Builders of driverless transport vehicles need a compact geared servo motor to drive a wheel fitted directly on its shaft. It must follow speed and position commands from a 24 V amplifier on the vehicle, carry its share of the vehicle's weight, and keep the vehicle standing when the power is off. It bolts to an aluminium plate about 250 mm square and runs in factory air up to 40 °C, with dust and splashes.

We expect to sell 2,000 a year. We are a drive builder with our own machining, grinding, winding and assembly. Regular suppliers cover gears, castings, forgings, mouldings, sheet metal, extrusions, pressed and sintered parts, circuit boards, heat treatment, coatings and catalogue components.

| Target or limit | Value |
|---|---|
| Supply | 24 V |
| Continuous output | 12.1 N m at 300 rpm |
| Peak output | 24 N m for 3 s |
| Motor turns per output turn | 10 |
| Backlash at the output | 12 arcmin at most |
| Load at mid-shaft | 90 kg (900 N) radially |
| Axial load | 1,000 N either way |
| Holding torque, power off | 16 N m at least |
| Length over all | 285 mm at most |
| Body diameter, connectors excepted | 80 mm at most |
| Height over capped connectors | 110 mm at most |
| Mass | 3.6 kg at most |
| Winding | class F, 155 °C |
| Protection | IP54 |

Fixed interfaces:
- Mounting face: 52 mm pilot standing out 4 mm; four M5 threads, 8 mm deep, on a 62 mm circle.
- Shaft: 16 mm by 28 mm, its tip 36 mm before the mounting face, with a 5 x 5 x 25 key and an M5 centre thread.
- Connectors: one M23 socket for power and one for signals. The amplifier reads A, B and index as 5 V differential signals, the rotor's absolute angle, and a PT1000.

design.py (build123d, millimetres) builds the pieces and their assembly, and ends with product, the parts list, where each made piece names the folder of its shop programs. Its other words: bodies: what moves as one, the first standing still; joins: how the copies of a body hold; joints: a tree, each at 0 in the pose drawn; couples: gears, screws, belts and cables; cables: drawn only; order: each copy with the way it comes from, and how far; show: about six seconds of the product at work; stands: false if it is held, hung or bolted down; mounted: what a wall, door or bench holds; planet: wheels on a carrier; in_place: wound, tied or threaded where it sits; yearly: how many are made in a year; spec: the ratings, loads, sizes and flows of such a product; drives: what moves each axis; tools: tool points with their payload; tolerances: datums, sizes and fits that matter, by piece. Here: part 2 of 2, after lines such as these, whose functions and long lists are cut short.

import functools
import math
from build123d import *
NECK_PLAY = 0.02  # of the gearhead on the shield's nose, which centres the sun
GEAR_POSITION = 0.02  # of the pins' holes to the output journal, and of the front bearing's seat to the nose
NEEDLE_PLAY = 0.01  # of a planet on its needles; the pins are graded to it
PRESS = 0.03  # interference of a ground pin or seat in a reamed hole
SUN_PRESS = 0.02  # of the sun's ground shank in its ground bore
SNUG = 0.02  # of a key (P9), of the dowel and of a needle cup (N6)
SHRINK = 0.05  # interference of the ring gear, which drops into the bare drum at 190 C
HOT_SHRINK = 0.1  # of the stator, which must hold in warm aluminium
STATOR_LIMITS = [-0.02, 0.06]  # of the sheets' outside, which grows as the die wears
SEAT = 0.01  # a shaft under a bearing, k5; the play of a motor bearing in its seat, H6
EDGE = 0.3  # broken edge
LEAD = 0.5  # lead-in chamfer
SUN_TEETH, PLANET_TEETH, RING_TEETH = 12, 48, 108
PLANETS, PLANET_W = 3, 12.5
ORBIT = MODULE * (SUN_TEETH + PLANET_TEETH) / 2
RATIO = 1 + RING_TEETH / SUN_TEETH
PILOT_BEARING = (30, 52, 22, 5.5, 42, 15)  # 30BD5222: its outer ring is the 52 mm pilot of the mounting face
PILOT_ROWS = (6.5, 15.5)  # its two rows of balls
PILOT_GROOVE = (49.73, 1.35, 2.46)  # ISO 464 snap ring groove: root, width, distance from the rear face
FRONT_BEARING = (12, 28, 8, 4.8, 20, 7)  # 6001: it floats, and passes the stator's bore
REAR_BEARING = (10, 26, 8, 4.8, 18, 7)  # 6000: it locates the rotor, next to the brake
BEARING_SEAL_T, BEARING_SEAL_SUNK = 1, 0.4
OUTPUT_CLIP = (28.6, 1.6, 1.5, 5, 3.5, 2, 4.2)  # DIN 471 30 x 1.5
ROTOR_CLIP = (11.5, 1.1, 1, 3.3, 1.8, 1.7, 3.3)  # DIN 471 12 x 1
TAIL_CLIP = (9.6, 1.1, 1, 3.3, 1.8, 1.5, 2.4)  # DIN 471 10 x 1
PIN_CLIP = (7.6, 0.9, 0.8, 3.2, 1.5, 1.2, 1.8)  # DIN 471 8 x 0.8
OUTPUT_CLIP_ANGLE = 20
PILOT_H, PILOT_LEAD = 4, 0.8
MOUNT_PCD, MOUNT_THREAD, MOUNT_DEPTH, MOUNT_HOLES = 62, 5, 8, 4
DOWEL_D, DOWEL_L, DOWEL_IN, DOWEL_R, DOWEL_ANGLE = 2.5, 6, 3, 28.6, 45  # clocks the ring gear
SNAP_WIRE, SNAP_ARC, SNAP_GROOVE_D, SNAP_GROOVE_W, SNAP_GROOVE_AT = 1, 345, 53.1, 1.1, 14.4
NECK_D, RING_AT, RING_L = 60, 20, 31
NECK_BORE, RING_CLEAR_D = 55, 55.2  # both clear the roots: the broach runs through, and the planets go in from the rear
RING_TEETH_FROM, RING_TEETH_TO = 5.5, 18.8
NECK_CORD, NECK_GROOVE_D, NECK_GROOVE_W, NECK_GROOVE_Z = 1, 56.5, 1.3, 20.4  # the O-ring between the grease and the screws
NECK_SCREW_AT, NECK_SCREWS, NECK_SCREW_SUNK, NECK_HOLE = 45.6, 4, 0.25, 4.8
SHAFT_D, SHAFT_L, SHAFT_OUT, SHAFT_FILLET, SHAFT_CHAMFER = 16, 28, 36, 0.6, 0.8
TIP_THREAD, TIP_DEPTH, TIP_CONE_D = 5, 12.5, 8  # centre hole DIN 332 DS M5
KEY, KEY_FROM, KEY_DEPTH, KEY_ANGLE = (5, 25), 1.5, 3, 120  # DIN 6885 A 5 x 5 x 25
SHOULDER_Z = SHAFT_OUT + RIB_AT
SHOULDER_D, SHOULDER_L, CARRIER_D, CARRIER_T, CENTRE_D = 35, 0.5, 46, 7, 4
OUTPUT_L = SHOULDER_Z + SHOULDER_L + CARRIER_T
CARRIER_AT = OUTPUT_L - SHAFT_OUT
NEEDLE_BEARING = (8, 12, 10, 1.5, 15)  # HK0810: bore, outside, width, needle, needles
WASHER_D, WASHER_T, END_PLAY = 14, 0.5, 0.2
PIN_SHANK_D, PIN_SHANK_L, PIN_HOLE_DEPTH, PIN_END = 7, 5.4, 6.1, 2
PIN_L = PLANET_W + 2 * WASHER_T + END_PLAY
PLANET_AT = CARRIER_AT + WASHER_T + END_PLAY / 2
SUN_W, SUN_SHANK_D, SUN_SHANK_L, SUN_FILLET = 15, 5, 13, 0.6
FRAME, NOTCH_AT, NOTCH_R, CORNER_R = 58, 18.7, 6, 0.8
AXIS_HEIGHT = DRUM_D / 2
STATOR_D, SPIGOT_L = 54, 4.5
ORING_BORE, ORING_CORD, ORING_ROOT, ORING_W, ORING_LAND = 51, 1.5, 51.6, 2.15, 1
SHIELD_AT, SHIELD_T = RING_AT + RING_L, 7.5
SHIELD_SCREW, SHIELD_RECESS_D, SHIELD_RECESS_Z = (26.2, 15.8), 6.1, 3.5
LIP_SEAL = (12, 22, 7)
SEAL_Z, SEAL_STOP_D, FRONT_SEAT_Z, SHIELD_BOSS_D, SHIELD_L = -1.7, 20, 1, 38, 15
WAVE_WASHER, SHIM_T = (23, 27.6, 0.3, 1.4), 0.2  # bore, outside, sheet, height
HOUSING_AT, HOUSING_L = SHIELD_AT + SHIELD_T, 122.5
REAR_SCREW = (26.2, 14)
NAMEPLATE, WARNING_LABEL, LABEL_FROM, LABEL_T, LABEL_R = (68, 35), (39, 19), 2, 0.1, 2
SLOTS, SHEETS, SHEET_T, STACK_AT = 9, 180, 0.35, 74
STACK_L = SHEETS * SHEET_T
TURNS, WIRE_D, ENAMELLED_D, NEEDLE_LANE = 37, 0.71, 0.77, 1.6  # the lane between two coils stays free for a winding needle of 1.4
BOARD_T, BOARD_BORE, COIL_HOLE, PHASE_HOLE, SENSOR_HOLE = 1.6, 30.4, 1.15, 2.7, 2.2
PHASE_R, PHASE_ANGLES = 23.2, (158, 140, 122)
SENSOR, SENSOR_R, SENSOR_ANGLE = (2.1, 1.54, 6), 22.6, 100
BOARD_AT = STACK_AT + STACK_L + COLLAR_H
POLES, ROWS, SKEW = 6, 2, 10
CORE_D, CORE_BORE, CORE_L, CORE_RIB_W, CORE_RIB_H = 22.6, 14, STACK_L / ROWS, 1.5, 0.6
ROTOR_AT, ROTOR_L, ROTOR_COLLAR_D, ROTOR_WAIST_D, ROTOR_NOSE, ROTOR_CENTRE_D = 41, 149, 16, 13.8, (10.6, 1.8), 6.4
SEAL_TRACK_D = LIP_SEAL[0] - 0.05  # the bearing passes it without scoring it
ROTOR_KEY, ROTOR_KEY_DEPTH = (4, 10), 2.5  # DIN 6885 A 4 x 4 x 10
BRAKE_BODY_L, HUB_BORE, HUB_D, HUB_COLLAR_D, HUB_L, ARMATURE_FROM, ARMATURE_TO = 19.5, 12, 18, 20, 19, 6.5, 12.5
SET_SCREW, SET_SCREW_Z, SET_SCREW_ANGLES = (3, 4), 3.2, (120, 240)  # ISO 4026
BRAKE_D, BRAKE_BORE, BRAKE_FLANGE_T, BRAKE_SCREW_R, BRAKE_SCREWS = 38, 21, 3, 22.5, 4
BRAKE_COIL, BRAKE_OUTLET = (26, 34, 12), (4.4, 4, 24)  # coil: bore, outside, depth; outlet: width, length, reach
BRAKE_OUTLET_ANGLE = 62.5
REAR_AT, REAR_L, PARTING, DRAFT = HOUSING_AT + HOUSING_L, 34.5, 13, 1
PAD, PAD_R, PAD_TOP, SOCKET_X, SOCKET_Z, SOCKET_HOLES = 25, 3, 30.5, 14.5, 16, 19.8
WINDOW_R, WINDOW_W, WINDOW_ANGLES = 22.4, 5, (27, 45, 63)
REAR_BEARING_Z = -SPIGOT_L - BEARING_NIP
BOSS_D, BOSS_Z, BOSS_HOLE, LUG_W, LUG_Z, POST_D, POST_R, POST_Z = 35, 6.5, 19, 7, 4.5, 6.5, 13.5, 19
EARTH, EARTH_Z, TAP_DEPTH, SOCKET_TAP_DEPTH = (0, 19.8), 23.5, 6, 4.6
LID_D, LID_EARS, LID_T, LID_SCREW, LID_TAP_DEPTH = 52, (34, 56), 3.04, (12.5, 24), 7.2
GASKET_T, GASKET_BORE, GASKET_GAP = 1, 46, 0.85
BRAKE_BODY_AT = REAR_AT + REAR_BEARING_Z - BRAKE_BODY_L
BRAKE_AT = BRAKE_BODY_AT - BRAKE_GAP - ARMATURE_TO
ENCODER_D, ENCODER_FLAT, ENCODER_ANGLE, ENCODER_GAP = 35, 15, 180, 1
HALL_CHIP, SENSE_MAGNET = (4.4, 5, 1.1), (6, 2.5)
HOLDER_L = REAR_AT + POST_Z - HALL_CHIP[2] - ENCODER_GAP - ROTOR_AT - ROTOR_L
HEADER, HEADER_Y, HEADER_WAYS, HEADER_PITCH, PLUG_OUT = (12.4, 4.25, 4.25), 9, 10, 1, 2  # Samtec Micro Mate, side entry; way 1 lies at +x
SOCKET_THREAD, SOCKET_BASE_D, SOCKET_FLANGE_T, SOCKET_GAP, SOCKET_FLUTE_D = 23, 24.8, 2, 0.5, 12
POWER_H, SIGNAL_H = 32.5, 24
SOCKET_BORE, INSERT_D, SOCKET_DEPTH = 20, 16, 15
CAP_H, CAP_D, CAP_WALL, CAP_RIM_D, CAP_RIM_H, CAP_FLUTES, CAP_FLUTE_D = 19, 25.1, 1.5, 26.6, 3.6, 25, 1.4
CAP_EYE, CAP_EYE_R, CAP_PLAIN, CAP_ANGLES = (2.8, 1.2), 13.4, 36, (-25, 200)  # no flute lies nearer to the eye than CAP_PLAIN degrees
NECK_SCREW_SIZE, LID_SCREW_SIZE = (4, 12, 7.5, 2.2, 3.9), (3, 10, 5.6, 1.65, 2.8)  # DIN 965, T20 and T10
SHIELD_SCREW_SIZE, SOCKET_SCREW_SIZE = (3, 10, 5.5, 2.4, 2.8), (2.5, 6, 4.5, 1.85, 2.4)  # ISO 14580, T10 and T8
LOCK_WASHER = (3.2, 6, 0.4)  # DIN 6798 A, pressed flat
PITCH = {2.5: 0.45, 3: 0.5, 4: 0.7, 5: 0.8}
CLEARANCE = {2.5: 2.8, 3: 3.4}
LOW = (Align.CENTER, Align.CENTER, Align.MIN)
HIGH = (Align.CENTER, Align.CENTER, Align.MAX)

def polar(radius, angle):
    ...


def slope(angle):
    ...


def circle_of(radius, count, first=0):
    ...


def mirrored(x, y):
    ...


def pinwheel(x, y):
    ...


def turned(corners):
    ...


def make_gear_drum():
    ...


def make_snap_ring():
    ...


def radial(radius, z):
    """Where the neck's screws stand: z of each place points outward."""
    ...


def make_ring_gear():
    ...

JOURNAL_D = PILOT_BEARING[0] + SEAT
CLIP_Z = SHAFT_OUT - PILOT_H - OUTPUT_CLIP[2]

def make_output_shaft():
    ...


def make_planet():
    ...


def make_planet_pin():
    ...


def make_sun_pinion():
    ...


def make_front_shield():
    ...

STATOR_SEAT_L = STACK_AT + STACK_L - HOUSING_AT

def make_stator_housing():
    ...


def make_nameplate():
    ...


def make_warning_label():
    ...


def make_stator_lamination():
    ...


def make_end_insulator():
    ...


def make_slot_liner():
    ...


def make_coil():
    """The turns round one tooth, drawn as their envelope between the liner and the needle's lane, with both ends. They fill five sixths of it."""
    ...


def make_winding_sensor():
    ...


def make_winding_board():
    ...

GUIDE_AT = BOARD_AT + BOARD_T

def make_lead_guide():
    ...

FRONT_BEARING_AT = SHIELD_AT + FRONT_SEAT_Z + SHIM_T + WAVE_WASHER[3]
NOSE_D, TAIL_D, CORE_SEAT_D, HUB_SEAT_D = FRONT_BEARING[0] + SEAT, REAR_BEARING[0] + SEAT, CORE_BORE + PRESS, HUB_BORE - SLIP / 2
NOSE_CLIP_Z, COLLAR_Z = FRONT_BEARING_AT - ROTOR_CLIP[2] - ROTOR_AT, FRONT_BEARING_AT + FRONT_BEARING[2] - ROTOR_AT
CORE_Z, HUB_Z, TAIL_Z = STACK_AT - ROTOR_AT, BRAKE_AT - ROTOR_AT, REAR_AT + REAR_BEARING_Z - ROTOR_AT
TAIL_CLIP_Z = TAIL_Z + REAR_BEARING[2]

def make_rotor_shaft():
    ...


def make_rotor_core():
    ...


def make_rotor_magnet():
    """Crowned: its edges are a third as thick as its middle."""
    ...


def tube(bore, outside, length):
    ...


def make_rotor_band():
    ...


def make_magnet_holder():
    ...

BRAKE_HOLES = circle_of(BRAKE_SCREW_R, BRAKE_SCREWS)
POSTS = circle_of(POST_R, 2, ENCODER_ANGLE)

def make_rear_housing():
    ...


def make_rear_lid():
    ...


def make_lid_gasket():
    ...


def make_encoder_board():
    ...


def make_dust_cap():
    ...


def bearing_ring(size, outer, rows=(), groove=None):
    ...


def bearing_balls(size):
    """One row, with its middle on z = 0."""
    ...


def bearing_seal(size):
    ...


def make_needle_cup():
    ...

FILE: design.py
def make_needle_set():
    bore, outside, width, needle, count = NEEDLE_BEARING
    middle, room = (bore + needle) / 2, width - (outside - bore) + 2 * needle
    with BuildPart() as needles:
        Cylinder(middle + 0.25 * needle, room - 0.2)
        Cylinder(middle - 0.2 * needle, room, mode=Mode.SUBTRACT)
        with PolarLocations(middle, count):
            Cylinder((needle - NEEDLE_PLAY) / 2, room - 0.4 * needle - 0.6)
    return needles.part


def shaft_circlip(size):
    """DIN 471, sprung into its groove, with its gap at -y."""
    groove, _, thick, lug, back, hole, gap = size
    inner, wide = groove / 2, 2 * hole
    across = (gap + wide) / 2
    with BuildPart() as ring:
        with BuildSketch() as flat:
            with Locations((0, 0.2 * back)):
                Circle(inner + 0.8 * back)
            with Locations((-across, -0.6 * inner), (across, -0.6 * inner)):
                Rectangle(wide, inner + lug, align=(Align.CENTER, Align.MAX))
            Circle(inner + lug, mode=Mode.INTERSECT)
            Circle(inner, mode=Mode.SUBTRACT)
            Rectangle(gap, inner + 2 * lug, align=(Align.CENTER, Align.MAX), mode=Mode.SUBTRACT)
            fillet(flat.vertices(), 0.15 * back)
            down = math.sqrt((inner + lug - hole) ** 2 - across**2)
            with Locations((-across, -down), (across, -down)):
                Circle(hole / 2, mode=Mode.SUBTRACT)
        extrude(amount=thick)
    return ring.part


def parallel_key(size):
    width, length = size
    with BuildPart() as key:
        with BuildSketch():
            SlotOverall(length, width)
        extrude(amount=width)
        chamfer(key.edges().group_by(Axis.Z)[0] + key.edges().group_by(Axis.Z)[-1], EDGE)
    return key.part


def make_lip_seal():
    """The air side lies on z = 0; the sprung lip faces the grease."""
    _, outside, width = LIP_SEAL
    r, room = SEAL_TRACK_D / 2, (outside - SEAL_TRACK_D) / 2
    case = [(0.93, 0), (1, 0.1), (1, 0.9), (0.93, 1), (0.76, 1), (0.72, 0.95), (0.72, 0.28)]
    lip = [(0.3, 0.28), (0.25, 0.42), (0.3, 0.56), (0.3, 0.76), (0.36, 0.8), (0.36, 0.88), (0.3, 0.95), (0.23, 0.95), (0, 0.72), (0.205, 0.28), (0.22, 0)]
    with BuildPart() as seal:
        with BuildSketch(Plane.XZ):
            with BuildLine():
                Polyline(*[(r + a * room, b * width) for a, b in case], *[(r + a * width, b * width) for a, b in lip], close=True)
            make_face()
            with Locations((r + 0.34 * width, 0.66 * width)):
                Circle(0.07 * width)
        revolve(axis=Axis.Z)
    return seal.part


def o_ring(bore, cord):
    with BuildPart() as ring:
        Torus((bore + cord) / 2, cord / 2)
    return ring.part


def make_wave_washer():
    """Three waves, drawn at the working height; it is 2.5 high when free, and presses with 40 N."""
    bore, outside, thick, height = WAVE_WASHER
    wave = (height - thick) / 2
    rims = [Edge.make_spline([(*polar(d / 2, a), wave + polar(wave, 3 * a)[0]) for a in range(0, 360, 10)], periodic=True) for d in (bore, outside)]
    with BuildPart() as washer:
        extrude(Face.make_surface_from_curves(*rims), amount=thick, dir=(0, 0, 1))
    return washer.part


SET_SCREW_PLACES = [Rot(0, 0, angle) * Pos(HUB_SEAT_D / 2 + SET_SCREW[1], 0, SET_SCREW_Z) * Rot(0, 90, 0) for angle in SET_SCREW_ANGLES]


def make_brake_armature():
    """Hub, leaf spring and armature disc, riveted together."""
    spring = (ARMATURE_FROM + ARMATURE_TO) / 2
    with BuildPart() as armature:
        revolve(turned([
            (HUB_BORE, 0, EDGE), (HUB_COLLAR_D, 0), (HUB_COLLAR_D, ARMATURE_FROM), (BRAKE_D - 2, ARMATURE_FROM), (BRAKE_D - 2, spring - 0.4), (BRAKE_D - 8, spring - 0.4), (BRAKE_D - 8, spring),
            (BRAKE_D, spring), (BRAKE_D, ARMATURE_TO), (BRAKE_BORE, ARMATURE_TO), (BRAKE_BORE, spring), (HUB_D, spring), (HUB_D, HUB_L), (HUB_BORE, HUB_L, EDGE)]), Axis.Z)
        Box(HUB_BORE / 2 + ROTOR_KEY[0] - ROTOR_KEY_DEPTH + 0.3, ROTOR_KEY[0], HUB_L, align=(Align.MIN, Align.CENTER, Align.MIN), mode=Mode.SUBTRACT)
        with Locations(SET_SCREW_PLACES):
            Hole(SET_SCREW[0] / 2, SET_SCREW[1] + 1)
    return armature.part


BRAKE_OUTLET_Z = BRAKE_COIL[2] - BRAKE_OUTLET[1]


def make_brake_magnet():
    with BuildPart() as body:
        add(tube(BRAKE_BORE, BRAKE_D, BRAKE_BODY_L))
        add(tube(*BRAKE_COIL), mode=Mode.SUBTRACT)
        with BuildSketch(Plane.XY.offset(BRAKE_BODY_L)):
            RectangleRounded(BRAKE_D + 0.4, BRAKE_D + 0.4, 3.3, rotation=45)
            Circle(BRAKE_BORE / 2, mode=Mode.SUBTRACT)
            with Locations(BRAKE_HOLES):
                Circle(CLEARANCE[3] / 2, mode=Mode.SUBTRACT)
        extrude(amount=-BRAKE_FLANGE_T)
        with Locations((0, 0, BRAKE_OUTLET_Z)), PolarLocations(BRAKE_OUTLET[2], 1, BRAKE_OUTLET_ANGLE):
            Box(BRAKE_OUTLET[2] - BRAKE_D / 2 + 1, *BRAKE_OUTLET[:2], align=(Align.MAX, Align.CENTER, Align.MIN))
    return body.part


def make_brake_coil():
    return tube(*BRAKE_COIL[:2], BRAKE_COIL[2] - 1)


# Contacts of the M23 inserts, with the key at +y: U, V, earth, W; brake and two spares; twelve for signals
POWER_PINS = [polar(5.3, -a) for a in (5, 62, 118, 175)]
PHASE_PINS, EARTH_PIN = [POWER_PINS[k] for k in (0, 1, 3)], POWER_PINS[2]
AUX_PINS = [polar(5, a) for a in (135, 104, 76, 45)]
SIGNAL_PINS = circle_of(5.6, 9, 70) + circle_of(2, 3, 90)
POWER_PIN_D, SMALL_PIN_D, PIN_OUT, EARTH_FIRST = 2, 1, 9, 1.5  # the earth pin makes first and breaks last
CRIMP_BARREL = (3.6, 10)  # for 4 mm2; the contacts latch in the insert from below


def socket_flange():
    with BuildSketch() as flange:
        RectangleRounded(PAD, PAD, PAD_R - 0.4)
        with Locations(mirrored(SOCKET_HOLES / 2, SOCKET_HOLES / 2)):
            Circle(CLEARANCE[2.5] / 2, mode=Mode.SUBTRACT)
    return flange.sketch


def socket_shell(height):
    base = height + CAP_WALL - CAP_H - 0.3
    with BuildPart() as shell:
        revolve(turned([(0, 0), (SOCKET_BASE_D, 0), (SOCKET_BASE_D, base, EDGE), (SOCKET_THREAD, base), (SOCKET_THREAD, height, LEAD), (0, height)]), Axis.Z)
        with PolarLocations((SOCKET_THREAD + SOCKET_FLUTE_D) / 2 + 0.1, 4, 45):  # flutes clear the screws and their key
            Cylinder(SOCKET_FLUTE_D / 2, base, align=LOW, mode=Mode.SUBTRACT)
        extrude(socket_flange(), SOCKET_FLANGE_T)
        with Locations((0, 0, height)):
            CounterBoreHole(INSERT_D / 2, SOCKET_BORE / 2, SOCKET_DEPTH)
        with Locations((0, SOCKET_BORE / 2, height - SOCKET_DEPTH)):  # the key that clocks the plug
            Box(2, 1.6, SOCKET_DEPTH - 2, align=LOW)
    return shell.part


def socket_insert(height, *patterns):
    """A pattern is (places, diameter, depth from below)."""
    with BuildPart() as insert:
        Cylinder(INSERT_D / 2, height - SOCKET_DEPTH, align=LOW)
        for places, d, depth in patterns:
            with Locations(places):
                Cylinder(d / 2, depth, align=LOW, mode=Mode.SUBTRACT)
    return insert.part


def socket_contact(d, height, barrel=None):
    with BuildPart() as contact:
        Cylinder(d / 2, height - SOCKET_DEPTH + PIN_OUT, align=LOW)
        fillet(contact.edges().sort_by(Axis.Z)[-1], 0.4 * d)
        if barrel:
            Cylinder(barrel[0] / 2, barrel[1], align=LOW)
    return contact.part


def make_socket_gasket():
    with BuildPart() as gasket:
        extrude(socket_flange(), SOCKET_GAP + 0.1)
        Hole(INSERT_D / 2 + 0.5)
    return gasket.part


def make_encoder_header():
    width, depth, height = HEADER
    with BuildPart() as header:
        Box(width, depth, height, align=LOW)
        with Locations((0, 0.8, 0.6)):
            Box(width - 2, depth, height - 1.2, align=LOW, mode=Mode.SUBTRACT)
            Box(width - 7, depth, height, align=LOW, mode=Mode.SUBTRACT)  # the slot for the latch keys the plug
    return header.part


def make_encoder_plug():
    width, depth, height = HEADER
    with BuildPart() as plug:
        with Locations((0, 0.4 + PLUG_OUT / 2, 0.6)):
            Box(width - 2 + SNUG, depth - 0.8 + PLUG_OUT, height - 1.2, align=LOW)
            Box(width - 7.2, depth - 0.8 + PLUG_OUT, height - 0.4, align=LOW)
    return plug.part


def make_hall_chip():
    with BuildPart() as chip:
        Box(*HALL_CHIP, align=HIGH)
        with GridLocations(HALL_CHIP[0] + 0.8, 0.65, 2, 7):
            Box(1.2, 0.25, 0.2, align=HIGH)
    return chip.part


def make_sense_magnet():
    with BuildPart() as magnet:
        Cylinder(SENSE_MAGNET[0] / 2, SENSE_MAGNET[1], align=LOW)
        chamfer(magnet.edges().filter_by(GeomType.CIRCLE), 0.2)
    return magnet.part


LUG_PALM, LUG_T, LUG_TUBE, LUG_REACH = 7.1, 1, 4.4, 13


def make_earth_terminal():
    with BuildPart() as lug:
        with BuildSketch():
            Circle(LUG_PALM / 2)
            Rectangle(LUG_TUBE - 1, LUG_REACH - 5, align=(Align.CENTER, Align.MIN))
            Circle(3.2 / 2, mode=Mode.SUBTRACT)
        extrude(amount=LUG_T)
        with BuildSketch(Plane.XZ.offset(-LUG_REACH)):
            with Locations((0, LUG_TUBE / 2 + 0.1)):
                Circle(LUG_TUBE / 2)
        extrude(amount=7)
    return lug.part


def make_dowel():
    with BuildPart() as dowel:
        Cylinder(DOWEL_D / 2, DOWEL_L, align=LOW)
        chamfer(dowel.edges().filter_by(GeomType.CIRCLE), EDGE)
    return dowel.part


def hexalobe(size, z=0):
    with BuildSketch(Plane.XY.offset(z)) as drive:
        Circle(size / 2)
        with PolarLocations(0.54 * size, 6):
            Circle(0.18 * size, mode=Mode.SUBTRACT)
    return drive.sketch


def countersunk_screw(size):
    thread, length, head, height, drive = size
    with BuildPart() as screw:
        revolve(turned([(0, 0), (head, 0), (head, (head - thread) / 2 - height), (thread, -height), (thread, -length, 0.4), (0, -length)]), Axis.Z)
        extrude(hexalobe(drive), -0.36 * thread, dir=(0, 0, 1), mode=Mode.SUBTRACT)
    return screw.part


def low_screw(size):
    """ISO 14580, with a low head."""
    thread, length, head, height, drive = size
    with BuildPart() as screw:
        revolve(turned([(0, height), (head, height), (head, 0), (thread, 0), (thread, -length, EDGE), (0, -length)]), Axis.Z)
        fillet(screw.edges().group_by(Axis.Z)[-1], 0.25 * thread)
        extrude(hexalobe(drive, height), -0.4 * thread, dir=(0, 0, 1), mode=Mode.SUBTRACT)
    return screw.part


def cap_screw(length):
    """ISO 4762 M3."""
    thread, head, key = 3, 5.5, 2.5
    with BuildPart() as screw:
        revolve(turned([(0, thread), (head, thread, thread / 10), (head, 0), (thread, 0), (thread, -length, 0.12 * thread), (0, -length)]), Axis.Z)
        with BuildSketch(Plane.XY.offset(thread)):
            RegularPolygon(key / 2, 6, major_radius=False)
        extrude(amount=-0.55 * thread, mode=Mode.SUBTRACT)
    return screw.part


def make_set_screw():
    (thread, length), key = SET_SCREW, 1.5
    with BuildPart() as screw:
        revolve(turned([(0, 0), (thread, 0), (thread, -length, 0.12 * thread), (0, -length)]), Axis.Z)
        with BuildSketch():
            RegularPolygon(key / 2, 6, major_radius=False)
        extrude(amount=-0.52 * thread, mode=Mode.SUBTRACT)
    return screw.part


# ---------------------------------------------------------------- places

MOTOR = Plane((0, 0, AXIS_HEIGHT), x_dir=(0, 1, 0), z_dir=(1, 0, 0)).location
FLIP = Rot(180, 0, 0)


def at(station, angle=0, x=0, y=0):
    return MOTOR * Rot(0, 0, angle) * Pos(x, y, station)


def on_pins(station):
    return [at(station, KEY_ANGLE + 360 * k / PLANETS, ORBIT) for k in range(PLANETS)]


def in_keyway(station, angle, floor):
    return at(station, angle, floor) * Rot(0, 90, 0)


def on_pad(side, height=0, x=0, y=0):
    """On the pad of the power socket (side 1) or of the signal socket (side -1), z up."""
    return at(REAR_AT + SOCKET_Z, 0, side * SOCKET_X, PAD_TOP + SOCKET_GAP + height) * Rot(-90, 0, 0) * Pos(x, y)


def seals_of(size, station):
    return [at(station + z) for z in (BEARING_SEAL_SUNK, size[2] - BEARING_SEAL_SUNK - BEARING_SEAL_T)]


REAR_BEARING_AT = REAR_AT + REAR_BEARING_Z
STACK_MIDDLE = STACK_AT + STACK_L / 2
ENCODER = at(REAR_AT + POST_Z, ENCODER_ANGLE)
HEADER_PLACE = ENCODER * Pos(0, HEADER_Y, BOARD_T)
EARTH_PLACE = at(REAR_AT + EARTH_Z, 0, *EARTH) * Rot(0, 0, 180)
POWER_PLACE = on_pad(1) * Rot(0, 0, 90)
HUB_PLACE = at(BRAKE_AT, 90)
SENSOR_PLACE = at(STACK_AT + STACK_L - SENSOR[2] / 2, SENSOR_ANGLE, SENSOR_R)  # in the needle's lane, between two coils
LID_AT = REAR_AT + REAR_L + GASKET_GAP
SOCKETS = ((1, POWER_H), (-1, SIGNAL_H))

if __name__ == "__main__":
    lamination, insulator, liner, coil = make_stator_lamination(), make_end_insulator(), make_slot_liner(), make_coil()
    planet, pin, cup, needles = make_planet(), make_planet_pin(), make_needle_cup(), make_needle_set()
    core, magnet, cap, spigot_ring, gasket = make_rotor_core(), make_rotor_magnet(), make_dust_cap(), o_ring(ORING_BORE, ORING_CORD), make_socket_gasket()
    washer, pin_clip, hub_screw = tube(NEEDLE_BEARING[0] + 0.1, WASHER_D, WASHER_T), shaft_circlip(PIN_CLIP), make_set_screw()
    pilot_balls = bearing_balls(PILOT_BEARING)
    pilot_seal, front_seal, rear_seal = bearing_seal(PILOT_BEARING), bearing_seal(FRONT_BEARING), bearing_seal(REAR_BEARING)
    power_pin, aux_pin, signal_pin = socket_contact(POWER_PIN_D, POWER_H, CRIMP_BARREL), socket_contact(SMALL_PIN_D, POWER_H), socket_contact(SMALL_PIN_D, SIGNAL_H)
    neck_screw, lid_screw = countersunk_screw(NECK_SCREW_SIZE), countersunk_screw(LID_SCREW_SIZE)
    shield_screw, socket_screw = low_screw(SHIELD_SCREW_SIZE), low_screw(SOCKET_SCREW_SIZE)
    long_screw, brake_screw, short_screw = cap_screw(20), cap_screw(8), cap_screw(6)
    assembly = Compound(children=[
        at(0) * make_gear_drum(),  # Gear drum-1
        at(RING_AT) * make_ring_gear(),  # Ring gear-1
        at(RING_AT - DOWEL_IN, DOWEL_ANGLE, DOWEL_R) * make_dowel(),  # Dowel-1
        at(-SHAFT_OUT, KEY_ANGLE) * make_output_shaft(),  # Output shaft-1
        in_keyway(KEY_FROM + KEY[1] / 2 - SHAFT_OUT, KEY_ANGLE, SHAFT_D / 2 - KEY_DEPTH) * parallel_key(KEY),  # Output key-1
        at(CLIP_Z - SHAFT_OUT, OUTPUT_CLIP_ANGLE + 90) * shaft_circlip(OUTPUT_CLIP),  # Output circlip-1
        at(-PILOT_H) * bearing_ring(PILOT_BEARING, True, PILOT_ROWS, PILOT_GROOVE),  # Pilot bearing outer ring-1
        at(-PILOT_H) * bearing_ring(PILOT_BEARING, False, PILOT_ROWS),  # Pilot bearing inner ring-1
        *[at(row - PILOT_H) * pilot_balls for row in PILOT_ROWS],  # Pilot bearing balls
        *[place * pilot_seal for place in seals_of(PILOT_BEARING, -PILOT_H)],  # Pilot bearing seal
        at(SNAP_GROOVE_AT + SNAP_WIRE / 2) * make_snap_ring(),  # Snap ring-1
        *[place * pin for place in on_pins(CARRIER_AT)],  # Planet pin
        *[place * Rot(0, 0, 180 / PLANET_TEETH) * planet for place in on_pins(PLANET_AT)],  # Planet
        *[place * cup for place in on_pins(PLANET_AT + PLANET_W / 2)],  # Needle cup
        *[place * needles for place in on_pins(PLANET_AT + PLANET_W / 2)],  # Needle set
        *[place * washer for place in on_pins(CARRIER_AT) + on_pins(CARRIER_AT + PIN_L - WASHER_T)],  # Thrust washer
        *[place * pin_clip for place in on_pins(CARRIER_AT + PIN_L)],  # Pin circlip
        at(RING_AT + NECK_GROOVE_Z + NECK_GROOVE_W / 2) * o_ring(NECK_BORE, NECK_CORD),  # Neck O-ring-1
        at(ROTOR_AT, KEY_ANGLE) * make_sun_pinion(),  # Sun pinion-1
        *[MOTOR * place * neck_screw for place in radial(NECK_D / 2 - NECK_SCREW_SUNK, NECK_SCREW_AT)],  # Neck screw
        at(SHIELD_AT) * make_front_shield(),  # Front shield-1
        *[at(SHIELD_AT + SHIELD_RECESS_Z, 0, x, y) * FLIP * shield_screw for x, y in pinwheel(*SHIELD_SCREW)],  # Shield screw
        at(SHIELD_AT + SEAL_Z) * FLIP * make_lip_seal(),  # Lip seal-1
        at(FRONT_BEARING_AT) * bearing_ring(FRONT_BEARING, True),  # Front bearing outer ring-1
        at(FRONT_BEARING_AT) * bearing_ring(FRONT_BEARING, False),  # Front bearing inner ring-1
        at(FRONT_BEARING_AT + FRONT_BEARING[2] / 2) * bearing_balls(FRONT_BEARING),  # Front bearing balls-1
        *[place * front_seal for place in seals_of(FRONT_BEARING, FRONT_BEARING_AT)],  # Front bearing shield
        at(SHIELD_AT + FRONT_SEAT_Z) * tube(SEAL_STOP_D, FRONT_BEARING[1] - 0.15, SHIM_T),  # Shim-1
        at(SHIELD_AT + FRONT_SEAT_Z + SHIM_T) * make_wave_washer(),  # Wave washer-1
        *[at(station) * spigot_ring for station in (HOUSING_AT + ORING_LAND + ORING_W / 2, REAR_AT - ORING_LAND - ORING_W / 2)],  # O-ring
        at(HOUSING_AT) * make_stator_housing(),  # Stator housing-1
        Location((HOUSING_AT + LABEL_FROM + NAMEPLATE[0] / 2, -FRAME / 2, AXIS_HEIGHT), (90, 0, 0)) * make_nameplate(),  # Nameplate-1
        Location((HOUSING_AT + LABEL_FROM + WARNING_LABEL[0] / 2, 0, AXIS_HEIGHT + FRAME / 2)) * make_warning_label(),  # Warning label-1
        *[at(STACK_AT + k * SHEET_T) * lamination for k in range(SHEETS)],  # Stator lamination
        *[place * insulator for place in (at(STACK_AT) * FLIP, at(STACK_AT + STACK_L))],  # End insulator
        *[at(STACK_MIDDLE, 360 * (k + 0.5) / SLOTS) * liner for k in range(SLOTS)],  # Slot liner
        *[at(STACK_MIDDLE, 360 * k / SLOTS) * coil for k in range(SLOTS)],  # Coil
        SENSOR_PLACE * make_winding_sensor(),  # Winding sensor-1
        at(BOARD_AT) * make_winding_board(),  # Winding board-1
        at(GUIDE_AT) * make_lead_guide(),  # Lead guide-1
        at(ROTOR_AT, 90) * make_rotor_shaft(),  # Rotor shaft-1
        *[at(STACK_AT + row * CORE_L, row * SKEW) * core for row in range(ROWS)],  # Rotor core
        *[at(STACK_AT + (row + 0.5) * CORE_L, row * SKEW + 360 * k / POLES) * magnet for row in range(ROWS) for k in range(POLES)],  # Rotor magnet
        at(STACK_AT) * make_rotor_band(),  # Rotor band-1
        at(ROTOR_AT + NOSE_CLIP_Z) * shaft_circlip(ROTOR_CLIP),  # Rotor circlip-1
        at(ROTOR_AT + TAIL_CLIP_Z) * shaft_circlip(TAIL_CLIP),  # Tail circlip-1
        in_keyway(BRAKE_AT + HUB_L / 2, 90, HUB_BORE / 2 - ROTOR_KEY_DEPTH) * parallel_key(ROTOR_KEY),  # Brake key-1
        HUB_PLACE * make_brake_armature(),  # Brake armature-1
        *[HUB_PLACE * place * hub_screw for place in SET_SCREW_PLACES],  # Hub screw
        at(BRAKE_BODY_AT) * make_brake_magnet(),  # Brake magnet-1
        at(BRAKE_BODY_AT + 1) * make_brake_coil(),  # Brake coil-1
        *[at(BRAKE_BODY_AT + BRAKE_BODY_L - BRAKE_FLANGE_T, 0, x, y) * FLIP * brake_screw for x, y in BRAKE_HOLES],  # Brake screw
        at(REAR_BEARING_AT) * bearing_ring(REAR_BEARING, True),  # Rear bearing outer ring-1
        at(REAR_BEARING_AT) * bearing_ring(REAR_BEARING, False),  # Rear bearing inner ring-1
        at(REAR_BEARING_AT + REAR_BEARING[2] / 2) * bearing_balls(REAR_BEARING),  # Rear bearing balls-1
        *[place * rear_seal for place in seals_of(REAR_BEARING, REAR_BEARING_AT)],  # Rear bearing shield
        at(REAR_AT) * make_rear_housing(),  # Rear housing-1
        *[at(REAR_AT + PARTING, 0, x, y) * long_screw for x, y in mirrored(*REAR_SCREW)],  # Housing screw
        at(ROTOR_AT + ROTOR_L) * make_magnet_holder(),  # Magnet holder-1
        at(ROTOR_AT + ROTOR_L + HOLDER_L - SENSE_MAGNET[1]) * make_sense_magnet(),  # Encoder magnet-1
        ENCODER * make_encoder_board(),  # Encoder board-1
        ENCODER * make_hall_chip(),  # Hall chip-1
        HEADER_PLACE * make_encoder_header(),  # Encoder header-1
        HEADER_PLACE * make_encoder_plug(),  # Encoder plug-1
        *[at(REAR_AT + POST_Z + BOARD_T, 0, x, y) * short_screw for x, y in POSTS],  # Board screw
        EARTH_PLACE * make_earth_terminal(),  # Earth terminal-1
        EARTH_PLACE * Pos(0, 0, LUG_T) * tube(*LOCK_WASHER),  # Lock washer-1
        EARTH_PLACE * Pos(0, 0, LUG_T + LOCK_WASHER[2]) * short_screw,  # Earth screw-1
        at(REAR_AT + REAR_L) * make_lid_gasket(),  # Lid gasket-1
        at(LID_AT) * make_rear_lid(),  # Rear lid-1
        *[at(LID_AT + LID_T, 0, x, y) * lid_screw for x, y in mirrored(*LID_SCREW)],  # Lid screw
        *[on_pad(side, -SOCKET_GAP) * gasket for side, _ in SOCKETS],  # Socket gasket
        POWER_PLACE * socket_shell(POWER_H),  # Power socket-1
        POWER_PLACE * socket_insert(POWER_H, (POWER_PINS, POWER_PIN_D, POWER_H), (POWER_PINS, *CRIMP_BARREL), (AUX_PINS, SMALL_PIN_D, POWER_H)),  # Power insert-1
        *[POWER_PLACE * Pos(x, y) * power_pin for x, y in PHASE_PINS],  # Power contact
        POWER_PLACE * Pos(*EARTH_PIN) * socket_contact(POWER_PIN_D, POWER_H + EARTH_FIRST, CRIMP_BARREL),  # Earth contact-1
        *[POWER_PLACE * Pos(x, y) * aux_pin for x, y in AUX_PINS],  # Brake contact
        on_pad(-1) * socket_shell(SIGNAL_H),  # Signal socket-1

        on_pad(-1) * socket_insert(SIGNAL_H, (SIGNAL_PINS, SMALL_PIN_D, SIGNAL_H)),  # Signal insert-1
        *[on_pad(-1, 0, x, y) * signal_pin for x, y in SIGNAL_PINS],  # Signal contact
        *[on_pad(side, SOCKET_FLANGE_T, x, y) * socket_screw for side, _ in SOCKETS for x, y in mirrored(SOCKET_HOLES / 2, SOCKET_HOLES / 2)],  # Socket screw
        *[on_pad(side, height + CAP_WALL - CAP_H) * Rot(0, 0, angle) * cap for (side, height), angle in zip(SOCKETS, CAP_ANGLES)],  # Dust cap
    ])


# ---------------------------------------------------------------- product


def point(place, x=0, y=0, z=0):
    return [round(v, 2) for v in (place * Pos(x, y, z)).position]


def copies(name, count, first=1):
    return [f"{name}-{k}" for k in range(first, first + count)]


def made(name, material, finish):
    return {name: {"folder": name.lower().replace(" ", "_"), "material": material, "finish": finish}}


def bought(name, sold_as, material, finish, grams, **more):
    return {name: {"bought": sold_as, "material": material, "finish": finish, "grams": grams, **more}}


def bearing(name, sold_as, grams, closure=None):
    parts = zip(("outer ring", "inner ring", "balls"), grams)
    pieces = {k: v for part, mass in parts for k, v in bought(f"{name} {part}", sold_as, "bearing steel 100Cr6", "ground steel", mass).items()}
    return pieces | (bought(f"{name} {closure[0]}", sold_as, *closure[1:]) if closure else {})


def hexalobular(name, size, sunk=True):
    thread, length, _, height, _ = size
    threads = [{"male": True, "d": thread, "pitch": PITCH[thread], "from": [0, 0, -sunk * height], "to": [0, 0, -length]}]
    kind = "countersunk hexalobular screw DIN 965" if sunk else "cheese head hexalobular screw ISO 14580"
    return bought(name, f"{kind} M{thread}x{length}", "steel 8.8", "blackened steel", round(thread**2 * (length + 2) / 160, 1), threads=threads)


def seen(place, x=0, y=0, z=0):
    """A point of a place, in the rear housing's coordinates."""
    return tuple((at(REAR_AT).inverse() * place * Pos(x, y, z)).position)


def lead(d, colour, *corners):
    """Straight runs between corners in the rear housing's coordinates. Each corner is rounded to three diameters."""
    corners = [(at(REAR_AT) * Pos(*corner)).position for corner in corners]
    ways = [(b - a).normalized() for a, b in zip(corners, corners[1:])]
    through = [(corners[0], ways[0])]
    for corner, before, after in zip(corners[1:], ways, ways[1:]):
        reach = 3 * d * slope(before.get_angle(after) / 2)
        through += [(corner - before * reach, before), (corner + after * reach, after)]
    return {"d": d, "finish": f"{colour} plastic", "through": [["frame", list(p), list(way)] for p, way in (*through, (corners[-1], ways[-1]))]}


def into(socket, pin, rise):
    """The last two corners of a lead, which rises into its contact."""
    return seen(socket, *pin, -rise), seen(socket, *pin)


def phase_lead(colour, on_board, in_window, z, pin, rise, *detour):
    """From the winding board along the lead guide's trough, through the window under the signal socket, and round the shroud, which gives 60 mm of slack."""
    return lead(POWER_LEAD_D, colour, *[seen(at(GUIDE_AT + out, on_board, PHASE_R)) for out in (0, 4)], *[(*polar(WINDOW_R + 0.3, in_window), way) for way in (-14, z)],
                *[(*polar(SLACK_R, angle), z) for angle in SLACK_ANGLES], (*SLACK_END, z), *detour, *into(POWER_PLACE, pin, rise))


def thin_lead(d, colour, start, socket, pin):
    """Through a window to a hairpin behind the encoder board, which gives 40 mm of slack. It lies in the plane of its contact, and start gives its first corners."""
    x, y, z = seen(socket, *pin)
    top, edge, tip, near = HAIRPIN
    far = near + 6 * d + 0.5
    return lead(d, colour, *start, *[(x, *at) for at in ((top, BRAKE_OUTLET_END), (top, 2), (edge, near), (tip, near), (tip, far), (top - 0.3, far), (top - 0.3, z), (y, z))])


def harness_lead(way, colour, pin):
    """From the encoder's plug back over the board, and past its edge to the signal socket."""
    x, y, z = seen(HEADER_PLACE, ((HEADER_WAYS - 1) / 2 - way) * HEADER_PITCH, HEADER[1] / 2 + PLUG_OUT, HEADER[2] / 2)
    edge = polar(HARNESS_R, HARNESS_ANGLE + way * HARNESS_STEP)
    return lead(SIGNAL_LEAD_D, colour, (x, y, z), (x, y - 3, z), (x, y - 3, HARNESS_Z), (*edge, HARNESS_Z), (*edge, POST_Z + 0.5), *into(on_pad(-1), SIGNAL_PINS[pin], 4.5))


# The ways of the leads
POWER_LEAD_D, BRAKE_LEAD_D, SENSOR_LEAD_D, SIGNAL_LEAD_D = 3.1, 1.3, 0.9, 0.8
SLACK_R, SLACK_ANGLES, SLACK_END = 21.8, (190, 235, 280, 325), (20.2, 2)
HAIRPIN = (19.8, 16, 2, 24)  # y in the window, at the board's edge and at the bend; z of the nearer leg
HARNESS_R, HARNESS_ANGLE, HARNESS_STEP, HARNESS_Z = 20.5, 155, -3.2, 32
HARNESS_ORDER = (2, 0, 3, 9, 4, 10, 5, 1, 8, 11)  # the signal contact for each way of the plug: 5 V, 0 V, and the pairs A, B, index and angle
HARNESS_COLOURS = ("red", "blue", "green", "yellow", "grey", "pink", "brown", "white", "violet", "black")
BRAKE_OUTLET_END = BRAKE_BODY_AT + BRAKE_COIL[2] - REAR_AT
EARTH_START = seen(EARTH_PLACE, 0, LUG_REACH, LUG_TUBE / 2 + 0.1)

BACK, FRONT, UP = [1, 0, 0], [-1, 0, 0], [0, 0, 1]
BRAKE = "permanent-magnet holding brake 2 N m, 24 V 11 W, bore 12, hub with set screws, with varistor"
NEEDLES = "drawn cup needle bearing HK0810, 8 x 12 x 10"
POWER = "M23 straight flange connector, power, crimp pins 3 + PE 30 A and 4 x 5 A"
SIGNAL = "M23 straight flange connector, signal, 12 x 5 A"
STEEL_SHIELD = ("shield", "steel", "bright steel", 0.8)
LAMINATIONS = copies("Stator lamination", SHEETS)
MAGNETS, COILS = copies("Rotor magnet", ROWS * POLES), copies("Coil", SLOTS)
PLANET_NUMBERS = range(1, PLANETS + 1)
HARNESS_WAY = list(Vector(point(ENCODER, y=1)) - Vector(point(ENCODER)))


def rings(name, rows=1):
    return [f"{name} outer ring-1", f"{name} inner ring-1", *copies(f"{name} balls", rows)]


def put(names, way=FRONT, travel=40, **more):
    return {"put": [names] if isinstance(names, str) else names, "from": way, "travel": travel, **more}


def limits(d, z, size, x=0, y=0, **more):
    return {"at": [x, y, z], "d": d, "size": size, **more}


def outward(place):
    return list(Vector(point(place, z=100)).sub(Vector(point(place))) / 100)


product = {
    "name": "Geared servo motor, 24 V, 10:1",
    "yearly": 2000,
    "pieces": {
        **made("Gear drum", "steel C45", "blackened steel"),
        **made("Snap ring", "spring steel", "bright steel"),
        **made("Ring gear", "alloy steel 42CrMo4", "blackened steel"),
        **made("Output shaft", "alloy steel 42CrMo4", "bright steel"),
        **made("Planet", "case-hardening steel 16MnCr5", "steel"),
        **made("Planet pin", "case-hardening steel 16MnCr5", "ground steel"),
        **made("Sun pinion", "case-hardening steel 16MnCr5", "steel"),
        **made("Front shield", "aluminium 6061-T6", "black paint"),
        **made("Stator housing", "aluminium 6063-T6", "black paint"),
        **made("Nameplate", "PET", "white plastic"),
        **made("Warning label", "PET", "#3a3c3e plastic"),
        **made("Stator lamination", "electrical steel M270-35A", "steel"),
        **made("End insulator", "PPS-GF40", "#e8e2d0 plastic"),  # class F, as it lies under the coils
        **made("Winding board", "FR4", "green"),
        **made("Lead guide", "PBT-GF30 V0", "#e8e2d0 plastic"),
        **made("Rotor shaft", "alloy steel 42CrMo4", "bright steel"),
        **made("Rotor core", "sintered steel", "steel"),
        **made("Magnet holder", "brass C360", "brass"),
        **made("Rear housing", "aluminium A380", "black paint"),
        **made("Encoder board", "FR4", "green"),
        **made("Lid gasket", "rubber EPDM", "black rubber"),
        **made("Rear lid", "aluminium 5052-H32", "black paint"),
        **made("Dust cap", "TPE", "black plastic"),
        **bearing("Pilot bearing", "double-row angular contact ball bearing 30BD5222 N, 30 x 52 x 22, sealed, with snap ring groove", (68, 73, 11), ("seal", "rubber NBR", "black rubber", 1.5)),
        **bearing("Front bearing", "deep groove ball bearing 6001-2Z C3, 12 x 28 x 8, polyurea grease for 150 C", (11, 6, 3.5), STEEL_SHIELD),
        **bearing("Rear bearing", "deep groove ball bearing 6000-2Z C3, 10 x 26 x 8, polyurea grease for 150 C", (10, 5, 3.5), STEEL_SHIELD),
        **bought("Needle cup", NEEDLES, "case-hardened sheet steel", "bright steel", 1.65),
        **bought("Needle set", NEEDLES, "bearing steel 100Cr6 needles in a steel cage", "bright steel", 1.35),
        **bought("Thrust washer", "shim ring 8 x 14 x 0.5, hardened steel, DIN 988", "spring steel", "steel", 0.4),
        **bought("Shim", "shim ring 20 x 28 x 0.2, hardened steel, DIN 988", "spring steel", "steel", 0.4),
        **bought("Output key", "parallel key DIN6885 A 5 x 5 x 25, steel C45", "steel C45", "bright steel", 4.7),
        **bought("Brake key", "parallel key DIN6885 A 4 x 4 x 10, steel C45", "steel C45", "bright steel", 1.1),
        **bought("Output circlip", "shaft circlip DIN 471 30 x 1.5, groove 28.6 x 1.6", "spring steel", "blackened spring steel", 3.2),
        **bought("Rotor circlip", "shaft circlip DIN 471 12 x 1, groove 11.5 x 1.1", "spring steel", "blackened spring steel", 0.5),
        **bought("Tail circlip", "shaft circlip DIN 471 10 x 1, groove 9.6 x 1.1", "spring steel", "blackened spring steel", 0.4),
        **bought("Pin circlip", "shaft circlip DIN 471 8 x 0.8, groove 7.6 x 0.9", "spring steel", "blackened spring steel", 0.2),
        **bought("Wave washer", "wave spring washer for bearing 6001, 27.6 x 23 x 0.3, 40 N", "spring steel", "bright steel", 0.43, flexible=True),
        **bought("Lip seal", "rotary shaft seal 12 x 22 x 7, type A, fkm", "rubber FKM", "brown rubber", 4.1),
        "O-ring": {"bought": f"ORING {ORING_BORE}x{ORING_CORD}", "material": "rubber FKM"},
        "Neck O-ring": {"bought": f"ORING {NECK_BORE}x{NECK_CORD}", "material": "rubber FKM"},
        "Dowel": {"bought": f"ISO2338 {DOWEL_D}x{DOWEL_L}"},
        **bought("Slot liner", "formed slot liner, aramid paper 0.25 mm, class H", "aramid paper", "#e6d9a8 plastic", 0.6),
        **bought("Coil", f"enamelled copper winding wire {WIRE_D} mm, class H, {TURNS} turns", "copper", "copper", 20),
        **bought("Winding sensor", "temperature sensor PT1000, sleeved, with leads", "ceramic", "white plastic", 0.2),
        **bought("Rotor magnet", "arc magnet NdFeB N45UH, crowned, 31 x 11 x 3", "neodymium", "nickel", 5.8),
        **bought("Rotor band", "glass-fibre banding tape in resin, 0.2 mm", "glass fibre", "#c9c27a plastic", 2),
        **bought("Brake magnet", BRAKE, "mild steel S235", "zinc steel", 92),
        **bought("Brake coil", BRAKE, "copper, potted", "copper", 28),
        **bought("Brake armature", BRAKE, "mild steel S235", "nitrided grey steel", 58, threads=[
            {"male": False, "d": SET_SCREW[0], "pitch": PITCH[SET_SCREW[0]], "from": point(place), "to": point(place, z=-SET_SCREW[1])} for place in SET_SCREW_PLACES]),
        **bought("Encoder magnet", "disc magnet 6 x 2.5, diametrally magnetised, SmCo", "samarium cobalt", "nickel", 0.6),
        **bought("Hall chip", "magnetic angle encoder chip AS5047D, TSSOP-14, 5 V 15 mA", "epoxy", "black plastic", 0.1),
        **bought("Encoder header", "Samtec Micro Mate header T1M-10-F-SH-L, 10 ways, gold, for 125 C", "LCP", "#efe8d2 plastic", 0.4),
        **bought("Encoder plug", "Samtec Micro Mate plug S1SST-10, latching, 10 ways, gold, for 125 C", "PA6", "white plastic", 0.3),
        **bought("Earth terminal", "bare ring terminal for 4 mm2, M3", "copper", "tin", 1),
        **bought("Lock washer", "serrated lock washer DIN 6798 A 3.2", "spring steel", "zinc steel", 0.06),
        **bought("Power socket", POWER, "zinc", "black paint", 42),
        **bought("Power insert", POWER, "PA6-GF30 V0", "orange plastic", 4),
        **bought("Power contact", POWER, "brass", "gold", 1),
        **bought("Earth contact", POWER, "brass", "gold", 1),
        **bought("Brake contact", POWER, "brass", "gold", 0.2),
        **bought("Signal socket", SIGNAL, "zinc", "black paint", 28),
        **bought("Signal insert", SIGNAL, "PA6-GF30 V0", "green plastic", 2.5),
        **bought("Signal contact", SIGNAL, "brass", "gold", 0.1),
        **bought("Socket gasket", "flat gasket for M23 flange connectors, 25 x 25 x 0.6", "rubber FKM", "black rubber", 0.4),
        **hexalobular("Neck screw", NECK_SCREW_SIZE),
        **hexalobular("Shield screw", SHIELD_SCREW_SIZE, sunk=False),
        **hexalobular("Lid screw", LID_SCREW_SIZE),
        **hexalobular("Socket screw", SOCKET_SCREW_SIZE, sunk=False),
        "Housing screw": {"bought": "ISO4762 M3x20", "finish": "blackened steel"},
        "Brake screw": {"bought": "ISO4762 M3x8"},
        "Hub screw": {"bought": f"ISO4026 M{SET_SCREW[0]}x{SET_SCREW[1]}"},
        "Board screw": {"bought": "ISO4762 M3x6"},
        "Earth screw": {"bought": "ISO4762 M3x6"},
    },
    # Balls, needles and their cages go with their inner race; the brake is drawn released; grease and the winding's resin are left out
    "bodies": {
        "frame": ["Gear drum-1"],
        "output": ["Output shaft-1", "Output key-1", "Output circlip-1", *rings("Pilot bearing", 2)[1:],
                   *copies("Planet pin", PLANETS), *copies("Needle set", PLANETS), *copies("Thrust washer", 2 * PLANETS), *copies("Pin circlip", PLANETS)],
        "rotor": ["Rotor shaft-1", "Sun pinion-1", *copies("Rotor core", ROWS), *MAGNETS, "Rotor band-1", "Rotor circlip-1", "Tail circlip-1", "Brake key-1", "Brake armature-1",
                  *copies("Hub screw", 2), *rings("Front bearing")[1:], *rings("Rear bearing")[1:], "Magnet holder-1", "Encoder magnet-1"],
        **{f"planet {k}": [f"Planet-{k}", f"Needle cup-{k}"] for k in PLANET_NUMBERS},
    },
    "joins": [
        ["Ring gear-1", "Gear drum-1", "press"], ["Dowel-1", "Gear drum-1", "press"],
        ["Pilot bearing outer ring-1", "Gear drum-1", "press"], ["Snap ring-1", "Pilot bearing outer ring-1", "snap"], ["Snap ring-1", "Gear drum-1", "snap"],
        ["Pilot bearing inner ring-1", "Output shaft-1", "press"],
        ["Output key-1", "Output shaft-1", "press"], ["Output circlip-1", "Output shaft-1", "snap"],
        *[[f"Planet pin-{k}", "Output shaft-1", "press"] for k in PLANET_NUMBERS],
        *[[f"Pin circlip-{k}", f"Planet pin-{k}", "snap"] for k in PLANET_NUMBERS],
        *[[f"Needle cup-{k}", f"Planet-{k}", "press"] for k in PLANET_NUMBERS],
        ["Sun pinion-1", "Rotor shaft-1", "press"], ["Magnet holder-1", "Rotor shaft-1", "glue"], ["Encoder magnet-1", "Magnet holder-1", "glue"],
        ["Front bearing inner ring-1", "Rotor shaft-1", "press"], ["Rear bearing inner ring-1", "Rotor shaft-1", "press"], ["Brake key-1", "Rotor shaft-1", "press"],
        ["Rotor circlip-1", "Rotor shaft-1", "snap"], ["Tail circlip-1", "Rotor shaft-1", "snap"],
        *[[core, "Rotor shaft-1", "press"] for core in copies("Rotor core", ROWS)],
        *[[magnet, f"Rotor core-{k // POLES + 1}", "glue"] for k, magnet in enumerate(MAGNETS)],
        *[["Rotor band-1", magnet, "tie"] for magnet in MAGNETS],  # wound on wet and cured
        ["Lip seal-1", "Front shield-1", "press"],
        *[[sheet, "Stator housing-1", "press"] for sheet in LAMINATIONS],  # the bonded stack is shrunk into the housing at 200 C
        *[[*pair, "glue"] for pair in zip(LAMINATIONS, LAMINATIONS[1:])],  # bonding varnish
        *[[coil, "Winding board-1", "solder"] for coil in COILS],
        ["Winding sensor-1", f"Coil-{SENSOR_ANGLE * SLOTS // 360 + 1}", "glue"],
        ["Hall chip-1", "Encoder board-1", "solder"], ["Encoder header-1", "Encoder board-1", "solder"],
        ["Encoder plug-1", "Encoder header-1", "press"],  # it also latches
        ["Nameplate-1", "Stator housing-1", "glue"], ["Warning label-1", "Stator housing-1", "glue"],
        ["Dust cap-1", "Power socket-1", "press"], ["Dust cap-2", "Signal socket-1", "press"],
    ],
    "joints": [
        {"name": "output", "type": "hinge", "on": "frame", "moves": "output", "at": point(at(0)), "axis": BACK},
        {"name": "rotor", "type": "hinge", "on": "frame", "moves": "rotor", "at": point(at(FRONT_BEARING_AT)), "axis": BACK},
        *[{"name": f"planet {k}", "type": "hinge", "on": "output", "moves": f"planet {k}", "at": list(place.position), "axis": BACK}
          for k, place in zip(PLANET_NUMBERS, on_pins(PLANET_AT + PLANET_W / 2))],
    ],
    "couples": [
        *[{"follows": f"planet {k}", "drive": "output", "ratio": -RING_TEETH / PLANET_TEETH, "between": [f"Planet-{k}", "Ring gear-1"], "planet": True} for k in PLANET_NUMBERS],
        {"follows": "rotor", "drive": "output", "ratio": RATIO, "between": ["Sun pinion-1", "Planet-1"], "planet": True},
    ],
    # 0.056 N m/A with warm magnets, 10:1 and 95%: 12.1 N m at 23 A, 14.3 at 27 A, and the gearhead's peak at 46 A. The brake holds 20 N m at the output.
    "drives": [{"joint": "output", "by": ["Coil-1", "Rotor magnet-1"], "rated": 12.1, "peak": 24, "speed": 1800, "brake": True}],
    "tools": [{"on": "Output shaft-1", "at": point(at(SHAFT_L / 2 - SHAFT_OUT)), "payload_kg": 90}],  # what a wheel on the shaft carries
    # Rails, all from the amplifier outside, whose stop input cuts the phases and drops the brake:
    #   motor, 24 V, 23 A rated, 27 A at standstill, 46 A for three seconds, which warms a 30 A pin by 15 K: power contacts U, V, W, three 4 mm2 ETFE leads,
    #     winding board, three coils in parallel a phase, delta
    #   brake, 24 V, 0.46 A, from the brake output: two small power contacts, two 0.5 mm2 leads, coil with its varistor
    #   encoder, 5 V, 0.15 A: two signal contacts, ten-way plug, encoder board; A, B, index and angle come back as four RS-422 pairs
    #   winding sensor, PT1000, 1 mA, to the temperature input: two signal contacts, two leads
    #   earth: power contact PE, a 4 mm2 ETFE lead, ring terminal on a screw of its own in the rear housing
    "cables": [
        phase_lead("brown", PHASE_ANGLES[0], 149, 10, PHASE_PINS[0], 10),
        phase_lead("black", PHASE_ANGLES[1], 140, 13.3, PHASE_PINS[1], 14),
        phase_lead("grey", PHASE_ANGLES[2], 131, 16.6, PHASE_PINS[2], 5, (14.5, 16, 17)),
        lead(POWER_LEAD_D, "#9acd32", EARTH_START, (0, -5, EARTH_START[2]), (20.5, -5, 26), (17.8, 14, 19.2), *into(POWER_PLACE, EARTH_PIN, 8)),
        *[thin_lead(BRAKE_LEAD_D, colour, [], POWER_PLACE, pin) for colour, pin in zip(("red", "blue"), AUX_PINS)],
        *[thin_lead(SENSOR_LEAD_D, "white", [seen(SENSOR_PLACE, 0, y, SENSOR[2] + out) for out in (0, 9)], on_pad(-1), SIGNAL_PINS[pin]) for y, pin in ((-0.5, 7), (0.5, 6))],
        *[harness_lead(way, colour, pin) for way, (colour, pin) in enumerate(zip(HARNESS_COLOURS, HARNESS_ORDER))],
    ],
    "order": [
        {"put": ["Stator housing-1"]},
        {"group": "stator", "steps": [
            {"put": LAMINATIONS[:1]}, *[put(sheet, BACK, 2) for sheet in LAMINATIONS[1:]],
            put("End insulator-1", FRONT, 10), put("End insulator-2", BACK, 10), put(copies("Slot liner", SLOTS), BACK, 80),
            {"put": COILS, "in_place": "wound"}, put("Winding sensor-1", BACK, 15), put("Winding board-1", BACK, 10)]},
        put("@stator", FRONT, 100),
        {"group": "shield", "steps": [
            {"put": ["Front shield-1"]}, put("Lip seal-1", FRONT, 15), put("O-ring-1", BACK, 10), put("Shim-1", BACK, 20), put("Wave washer-1", BACK, 20)]},
        put("@shield", FRONT, 20), put(copies("Shield screw", 4), FRONT, 30),
        put("Lead guide-1", BACK, 40),
        {"group": "rear", "steps": [{"put": ["Rear housing-1"]}, put("O-ring-2", FRONT, 10)]},
        # Each bearing is pressed on by its inner ring, and slides in its seat. The brake's gap is set in the open, with the rotor pushed rearward as the wave washer will hold it.
        {"group": "rotor", "steps": [
            {"put": ["Rotor shaft-1"]}, *[put(core, BACK, 125) for core in copies("Rotor core", ROWS)],
            *[put(magnet, outward(at(0, k // POLES * SKEW + 360 * k / POLES) * Rot(0, 90, 0)), 10) for k, magnet in enumerate(MAGNETS)],
            {"put": ["Rotor band-1"], "in_place": "wound"}, put("Sun pinion-1", FRONT, 20),
            put([*rings("Front bearing"), *copies("Front bearing shield", 2)], FRONT, 40), put("Rotor circlip-1", FRONT, 30),
            put("Brake key-1", UP, 10), put(["Brake armature-1", "Brake magnet-1", "Brake coil-1"], BACK, 50),
            put([*rings("Rear bearing"), *copies("Rear bearing shield", 2)], BACK, 20), put("Tail circlip-1", BACK, 10),
            put("@rear", BACK, 20), put(copies("Brake screw", BRAKE_SCREWS), FRONT, 30),
            *[put(screw, outward(HUB_PLACE * place), 20) for screw, place in zip(copies("Hub screw", 2), SET_SCREW_PLACES)]]},
        # The stator's leads, with their contacts crimped on, reach 100 mm out of the housing and are threaded through their window in view.
        put("@rotor", BACK, 160), put(copies("Housing screw", 4), BACK, 45),
        # The contacts are latched into the keyed inserts 40 mm above the pads; the slack is then drawn back and laid round the shroud.
        put(copies("Socket gasket", 2), UP, 10),
        put(["Power socket-1", "Power insert-1", *copies("Power contact", len(PHASE_PINS)), "Earth contact-1", *copies("Brake contact", len(AUX_PINS))], UP, 40),
        put(["Signal socket-1", "Signal insert-1", *copies("Signal contact", len(SIGNAL_PINS))], UP, 40),
        put(copies("Socket screw", 8), UP, 45),
        {"group": "magnet", "steps": [{"put": ["Magnet holder-1"]}, put("Encoder magnet-1", BACK, 10)]},
        put("@magnet", BACK, 40),
        {"group": "encoder", "steps": [
            {"put": ["Encoder board-1"]}, put("Hall chip-1", FRONT, 5), put("Encoder header-1", BACK, 5)]},
        put("@encoder", BACK, 25), put(copies("Board screw", 2), BACK, 25),
        {"put": ["Encoder plug-1"], "path": [[round(4 * v, 2) for v in HARNESS_WAY], [25, 0, 0]]},
        put("Earth terminal-1", BACK, 20), put("Lock washer-1", BACK, 20), put("Earth screw-1", BACK, 25),
        put("Lid gasket-1", BACK, 10), put("Rear lid-1", BACK, 10), put(copies("Lid screw", 4), BACK, 15),
        *[{"group": f"planet {k}", "steps": [
            {"put": [f"Planet-{k}"]}, put([f"Needle cup-{k}", f"Needle set-{k}"], BACK, 15)]} for k in PLANET_NUMBERS],
        {"group": "carrier", "steps": [{"put": ["Output shaft-1"]}, put(copies("Planet pin", PLANETS), BACK, 10)]},
        {"group": "pilot", "steps": [{"put": [*rings("Pilot bearing", 2), *copies("Pilot bearing seal", 2)]}, put("Snap ring-1", BACK, 10)]},
        # The ring gear is shrunk into the bare drum. Each planet is then slid onto its pin and turned into mesh by hand.
        {"group": "gearhead", "steps": [
            {"put": ["Gear drum-1"]}, put("Dowel-1", BACK, 30), put("Ring gear-1", BACK, 30), put("@pilot", FRONT, 25),
            put("@carrier", BACK, 90), put("Output circlip-1", FRONT, 35),
            put(copies("Thrust washer", PLANETS), BACK, 30), *[put(f"@planet {k}", BACK, 30) for k in PLANET_NUMBERS],
            put(copies("Thrust washer", PLANETS, PLANETS + 1), BACK, 15), put(copies("Pin circlip", PLANETS), BACK, 15), put("Neck O-ring-1", BACK, 15)]},
        put("@gearhead", FRONT, 30),
        *[put(screw, outward(MOTOR * place), 15) for screw, place in zip(copies("Neck screw", NECK_SCREWS), radial(0, 0))],
        put("Output key-1", outward(in_keyway(0, KEY_ANGLE, 0)), 10),
        put("Nameplate-1", [0, -1, 0], 5), put("Warning label-1", UP, 5), put("Dust cap-1", UP, 25), put("Dust cap-2", UP, 35),
    ],
    "show": [{"move": {"output": 90}, "seconds": 1.5}, {"move": {"output": 720}, "seconds": 3, "steady": True}, {"move": {"output": 360}, "seconds": 1.5}],
    # The fits that carry the drive grip at both limits, cold and hot; the nose and the pins' holes keep the gears on their centres.
    "tolerances": {
        "Ring gear": {"features": [limits(NECK_D + SHRINK, RING_TEETH_FROM, "js6")]},
        "Sun pinion": {"features": [limits(SUN_SHANK_D + SUN_PRESS, SUN_SHANK_L / 2, "js6")]},
        "Planet pin": {"features": [limits(PIN_SHANK_D + PRESS, -PIN_SHANK_L / 2, "js6")]},
        "Rotor shaft": {"features": [limits(CORE_SEAT_D, CORE_Z + CORE_L, "js6")]},
        "Output shaft": {"datums": [[LEAD - SHOULDER_D / 2, 0, SHOULDER_Z], [JOURNAL_D / 2, 0, SHAFT_OUT]], "features": [
            limits(JOURNAL_D, SHAFT_OUT, "h5"), *[limits(PIN_SHANK_D, OUTPUT_L - PIN_SHANK_L / 2, "H6", *hole, position=GEAR_POSITION) for hole in circle_of(ORBIT, PLANETS)]]},
        "Front shield": {"features": [limits(NECK_BORE - NECK_PLAY, -LEAD, "js6"), limits(FRONT_BEARING[1] + SEAT, SHIELD_T, "H7", position=GEAR_POSITION)]},
        "Stator lamination": {"features": [limits(STATOR_D + HOT_SHRINK, SHEET_T / 2, STATOR_LIMITS)]},
        "Stator housing": {"features": [limits(STATOR_D, STATOR_SEAT_L / 2, "JS6")]},
    },
    "stands": False,
    "mounted": ["Gear drum-1"],
    "spec": {
        "grams": 3200,
        "size": [255, 70, 100], "volts": 24, "ip": 54,
        "mates": [["Gear drum-1", f"PCD {MOUNT_PCD}"], ["Output shaft-1", f"M{TIP_THREAD}"]],
        "loads": [{"on": "Output shaft-1", "newtons": 900, "way": [0, 0, 1], "at": point(at(SHAFT_L / 2 - SHAFT_OUT))}, {"joint": "output", "newton_metres": 24}],
    },
}
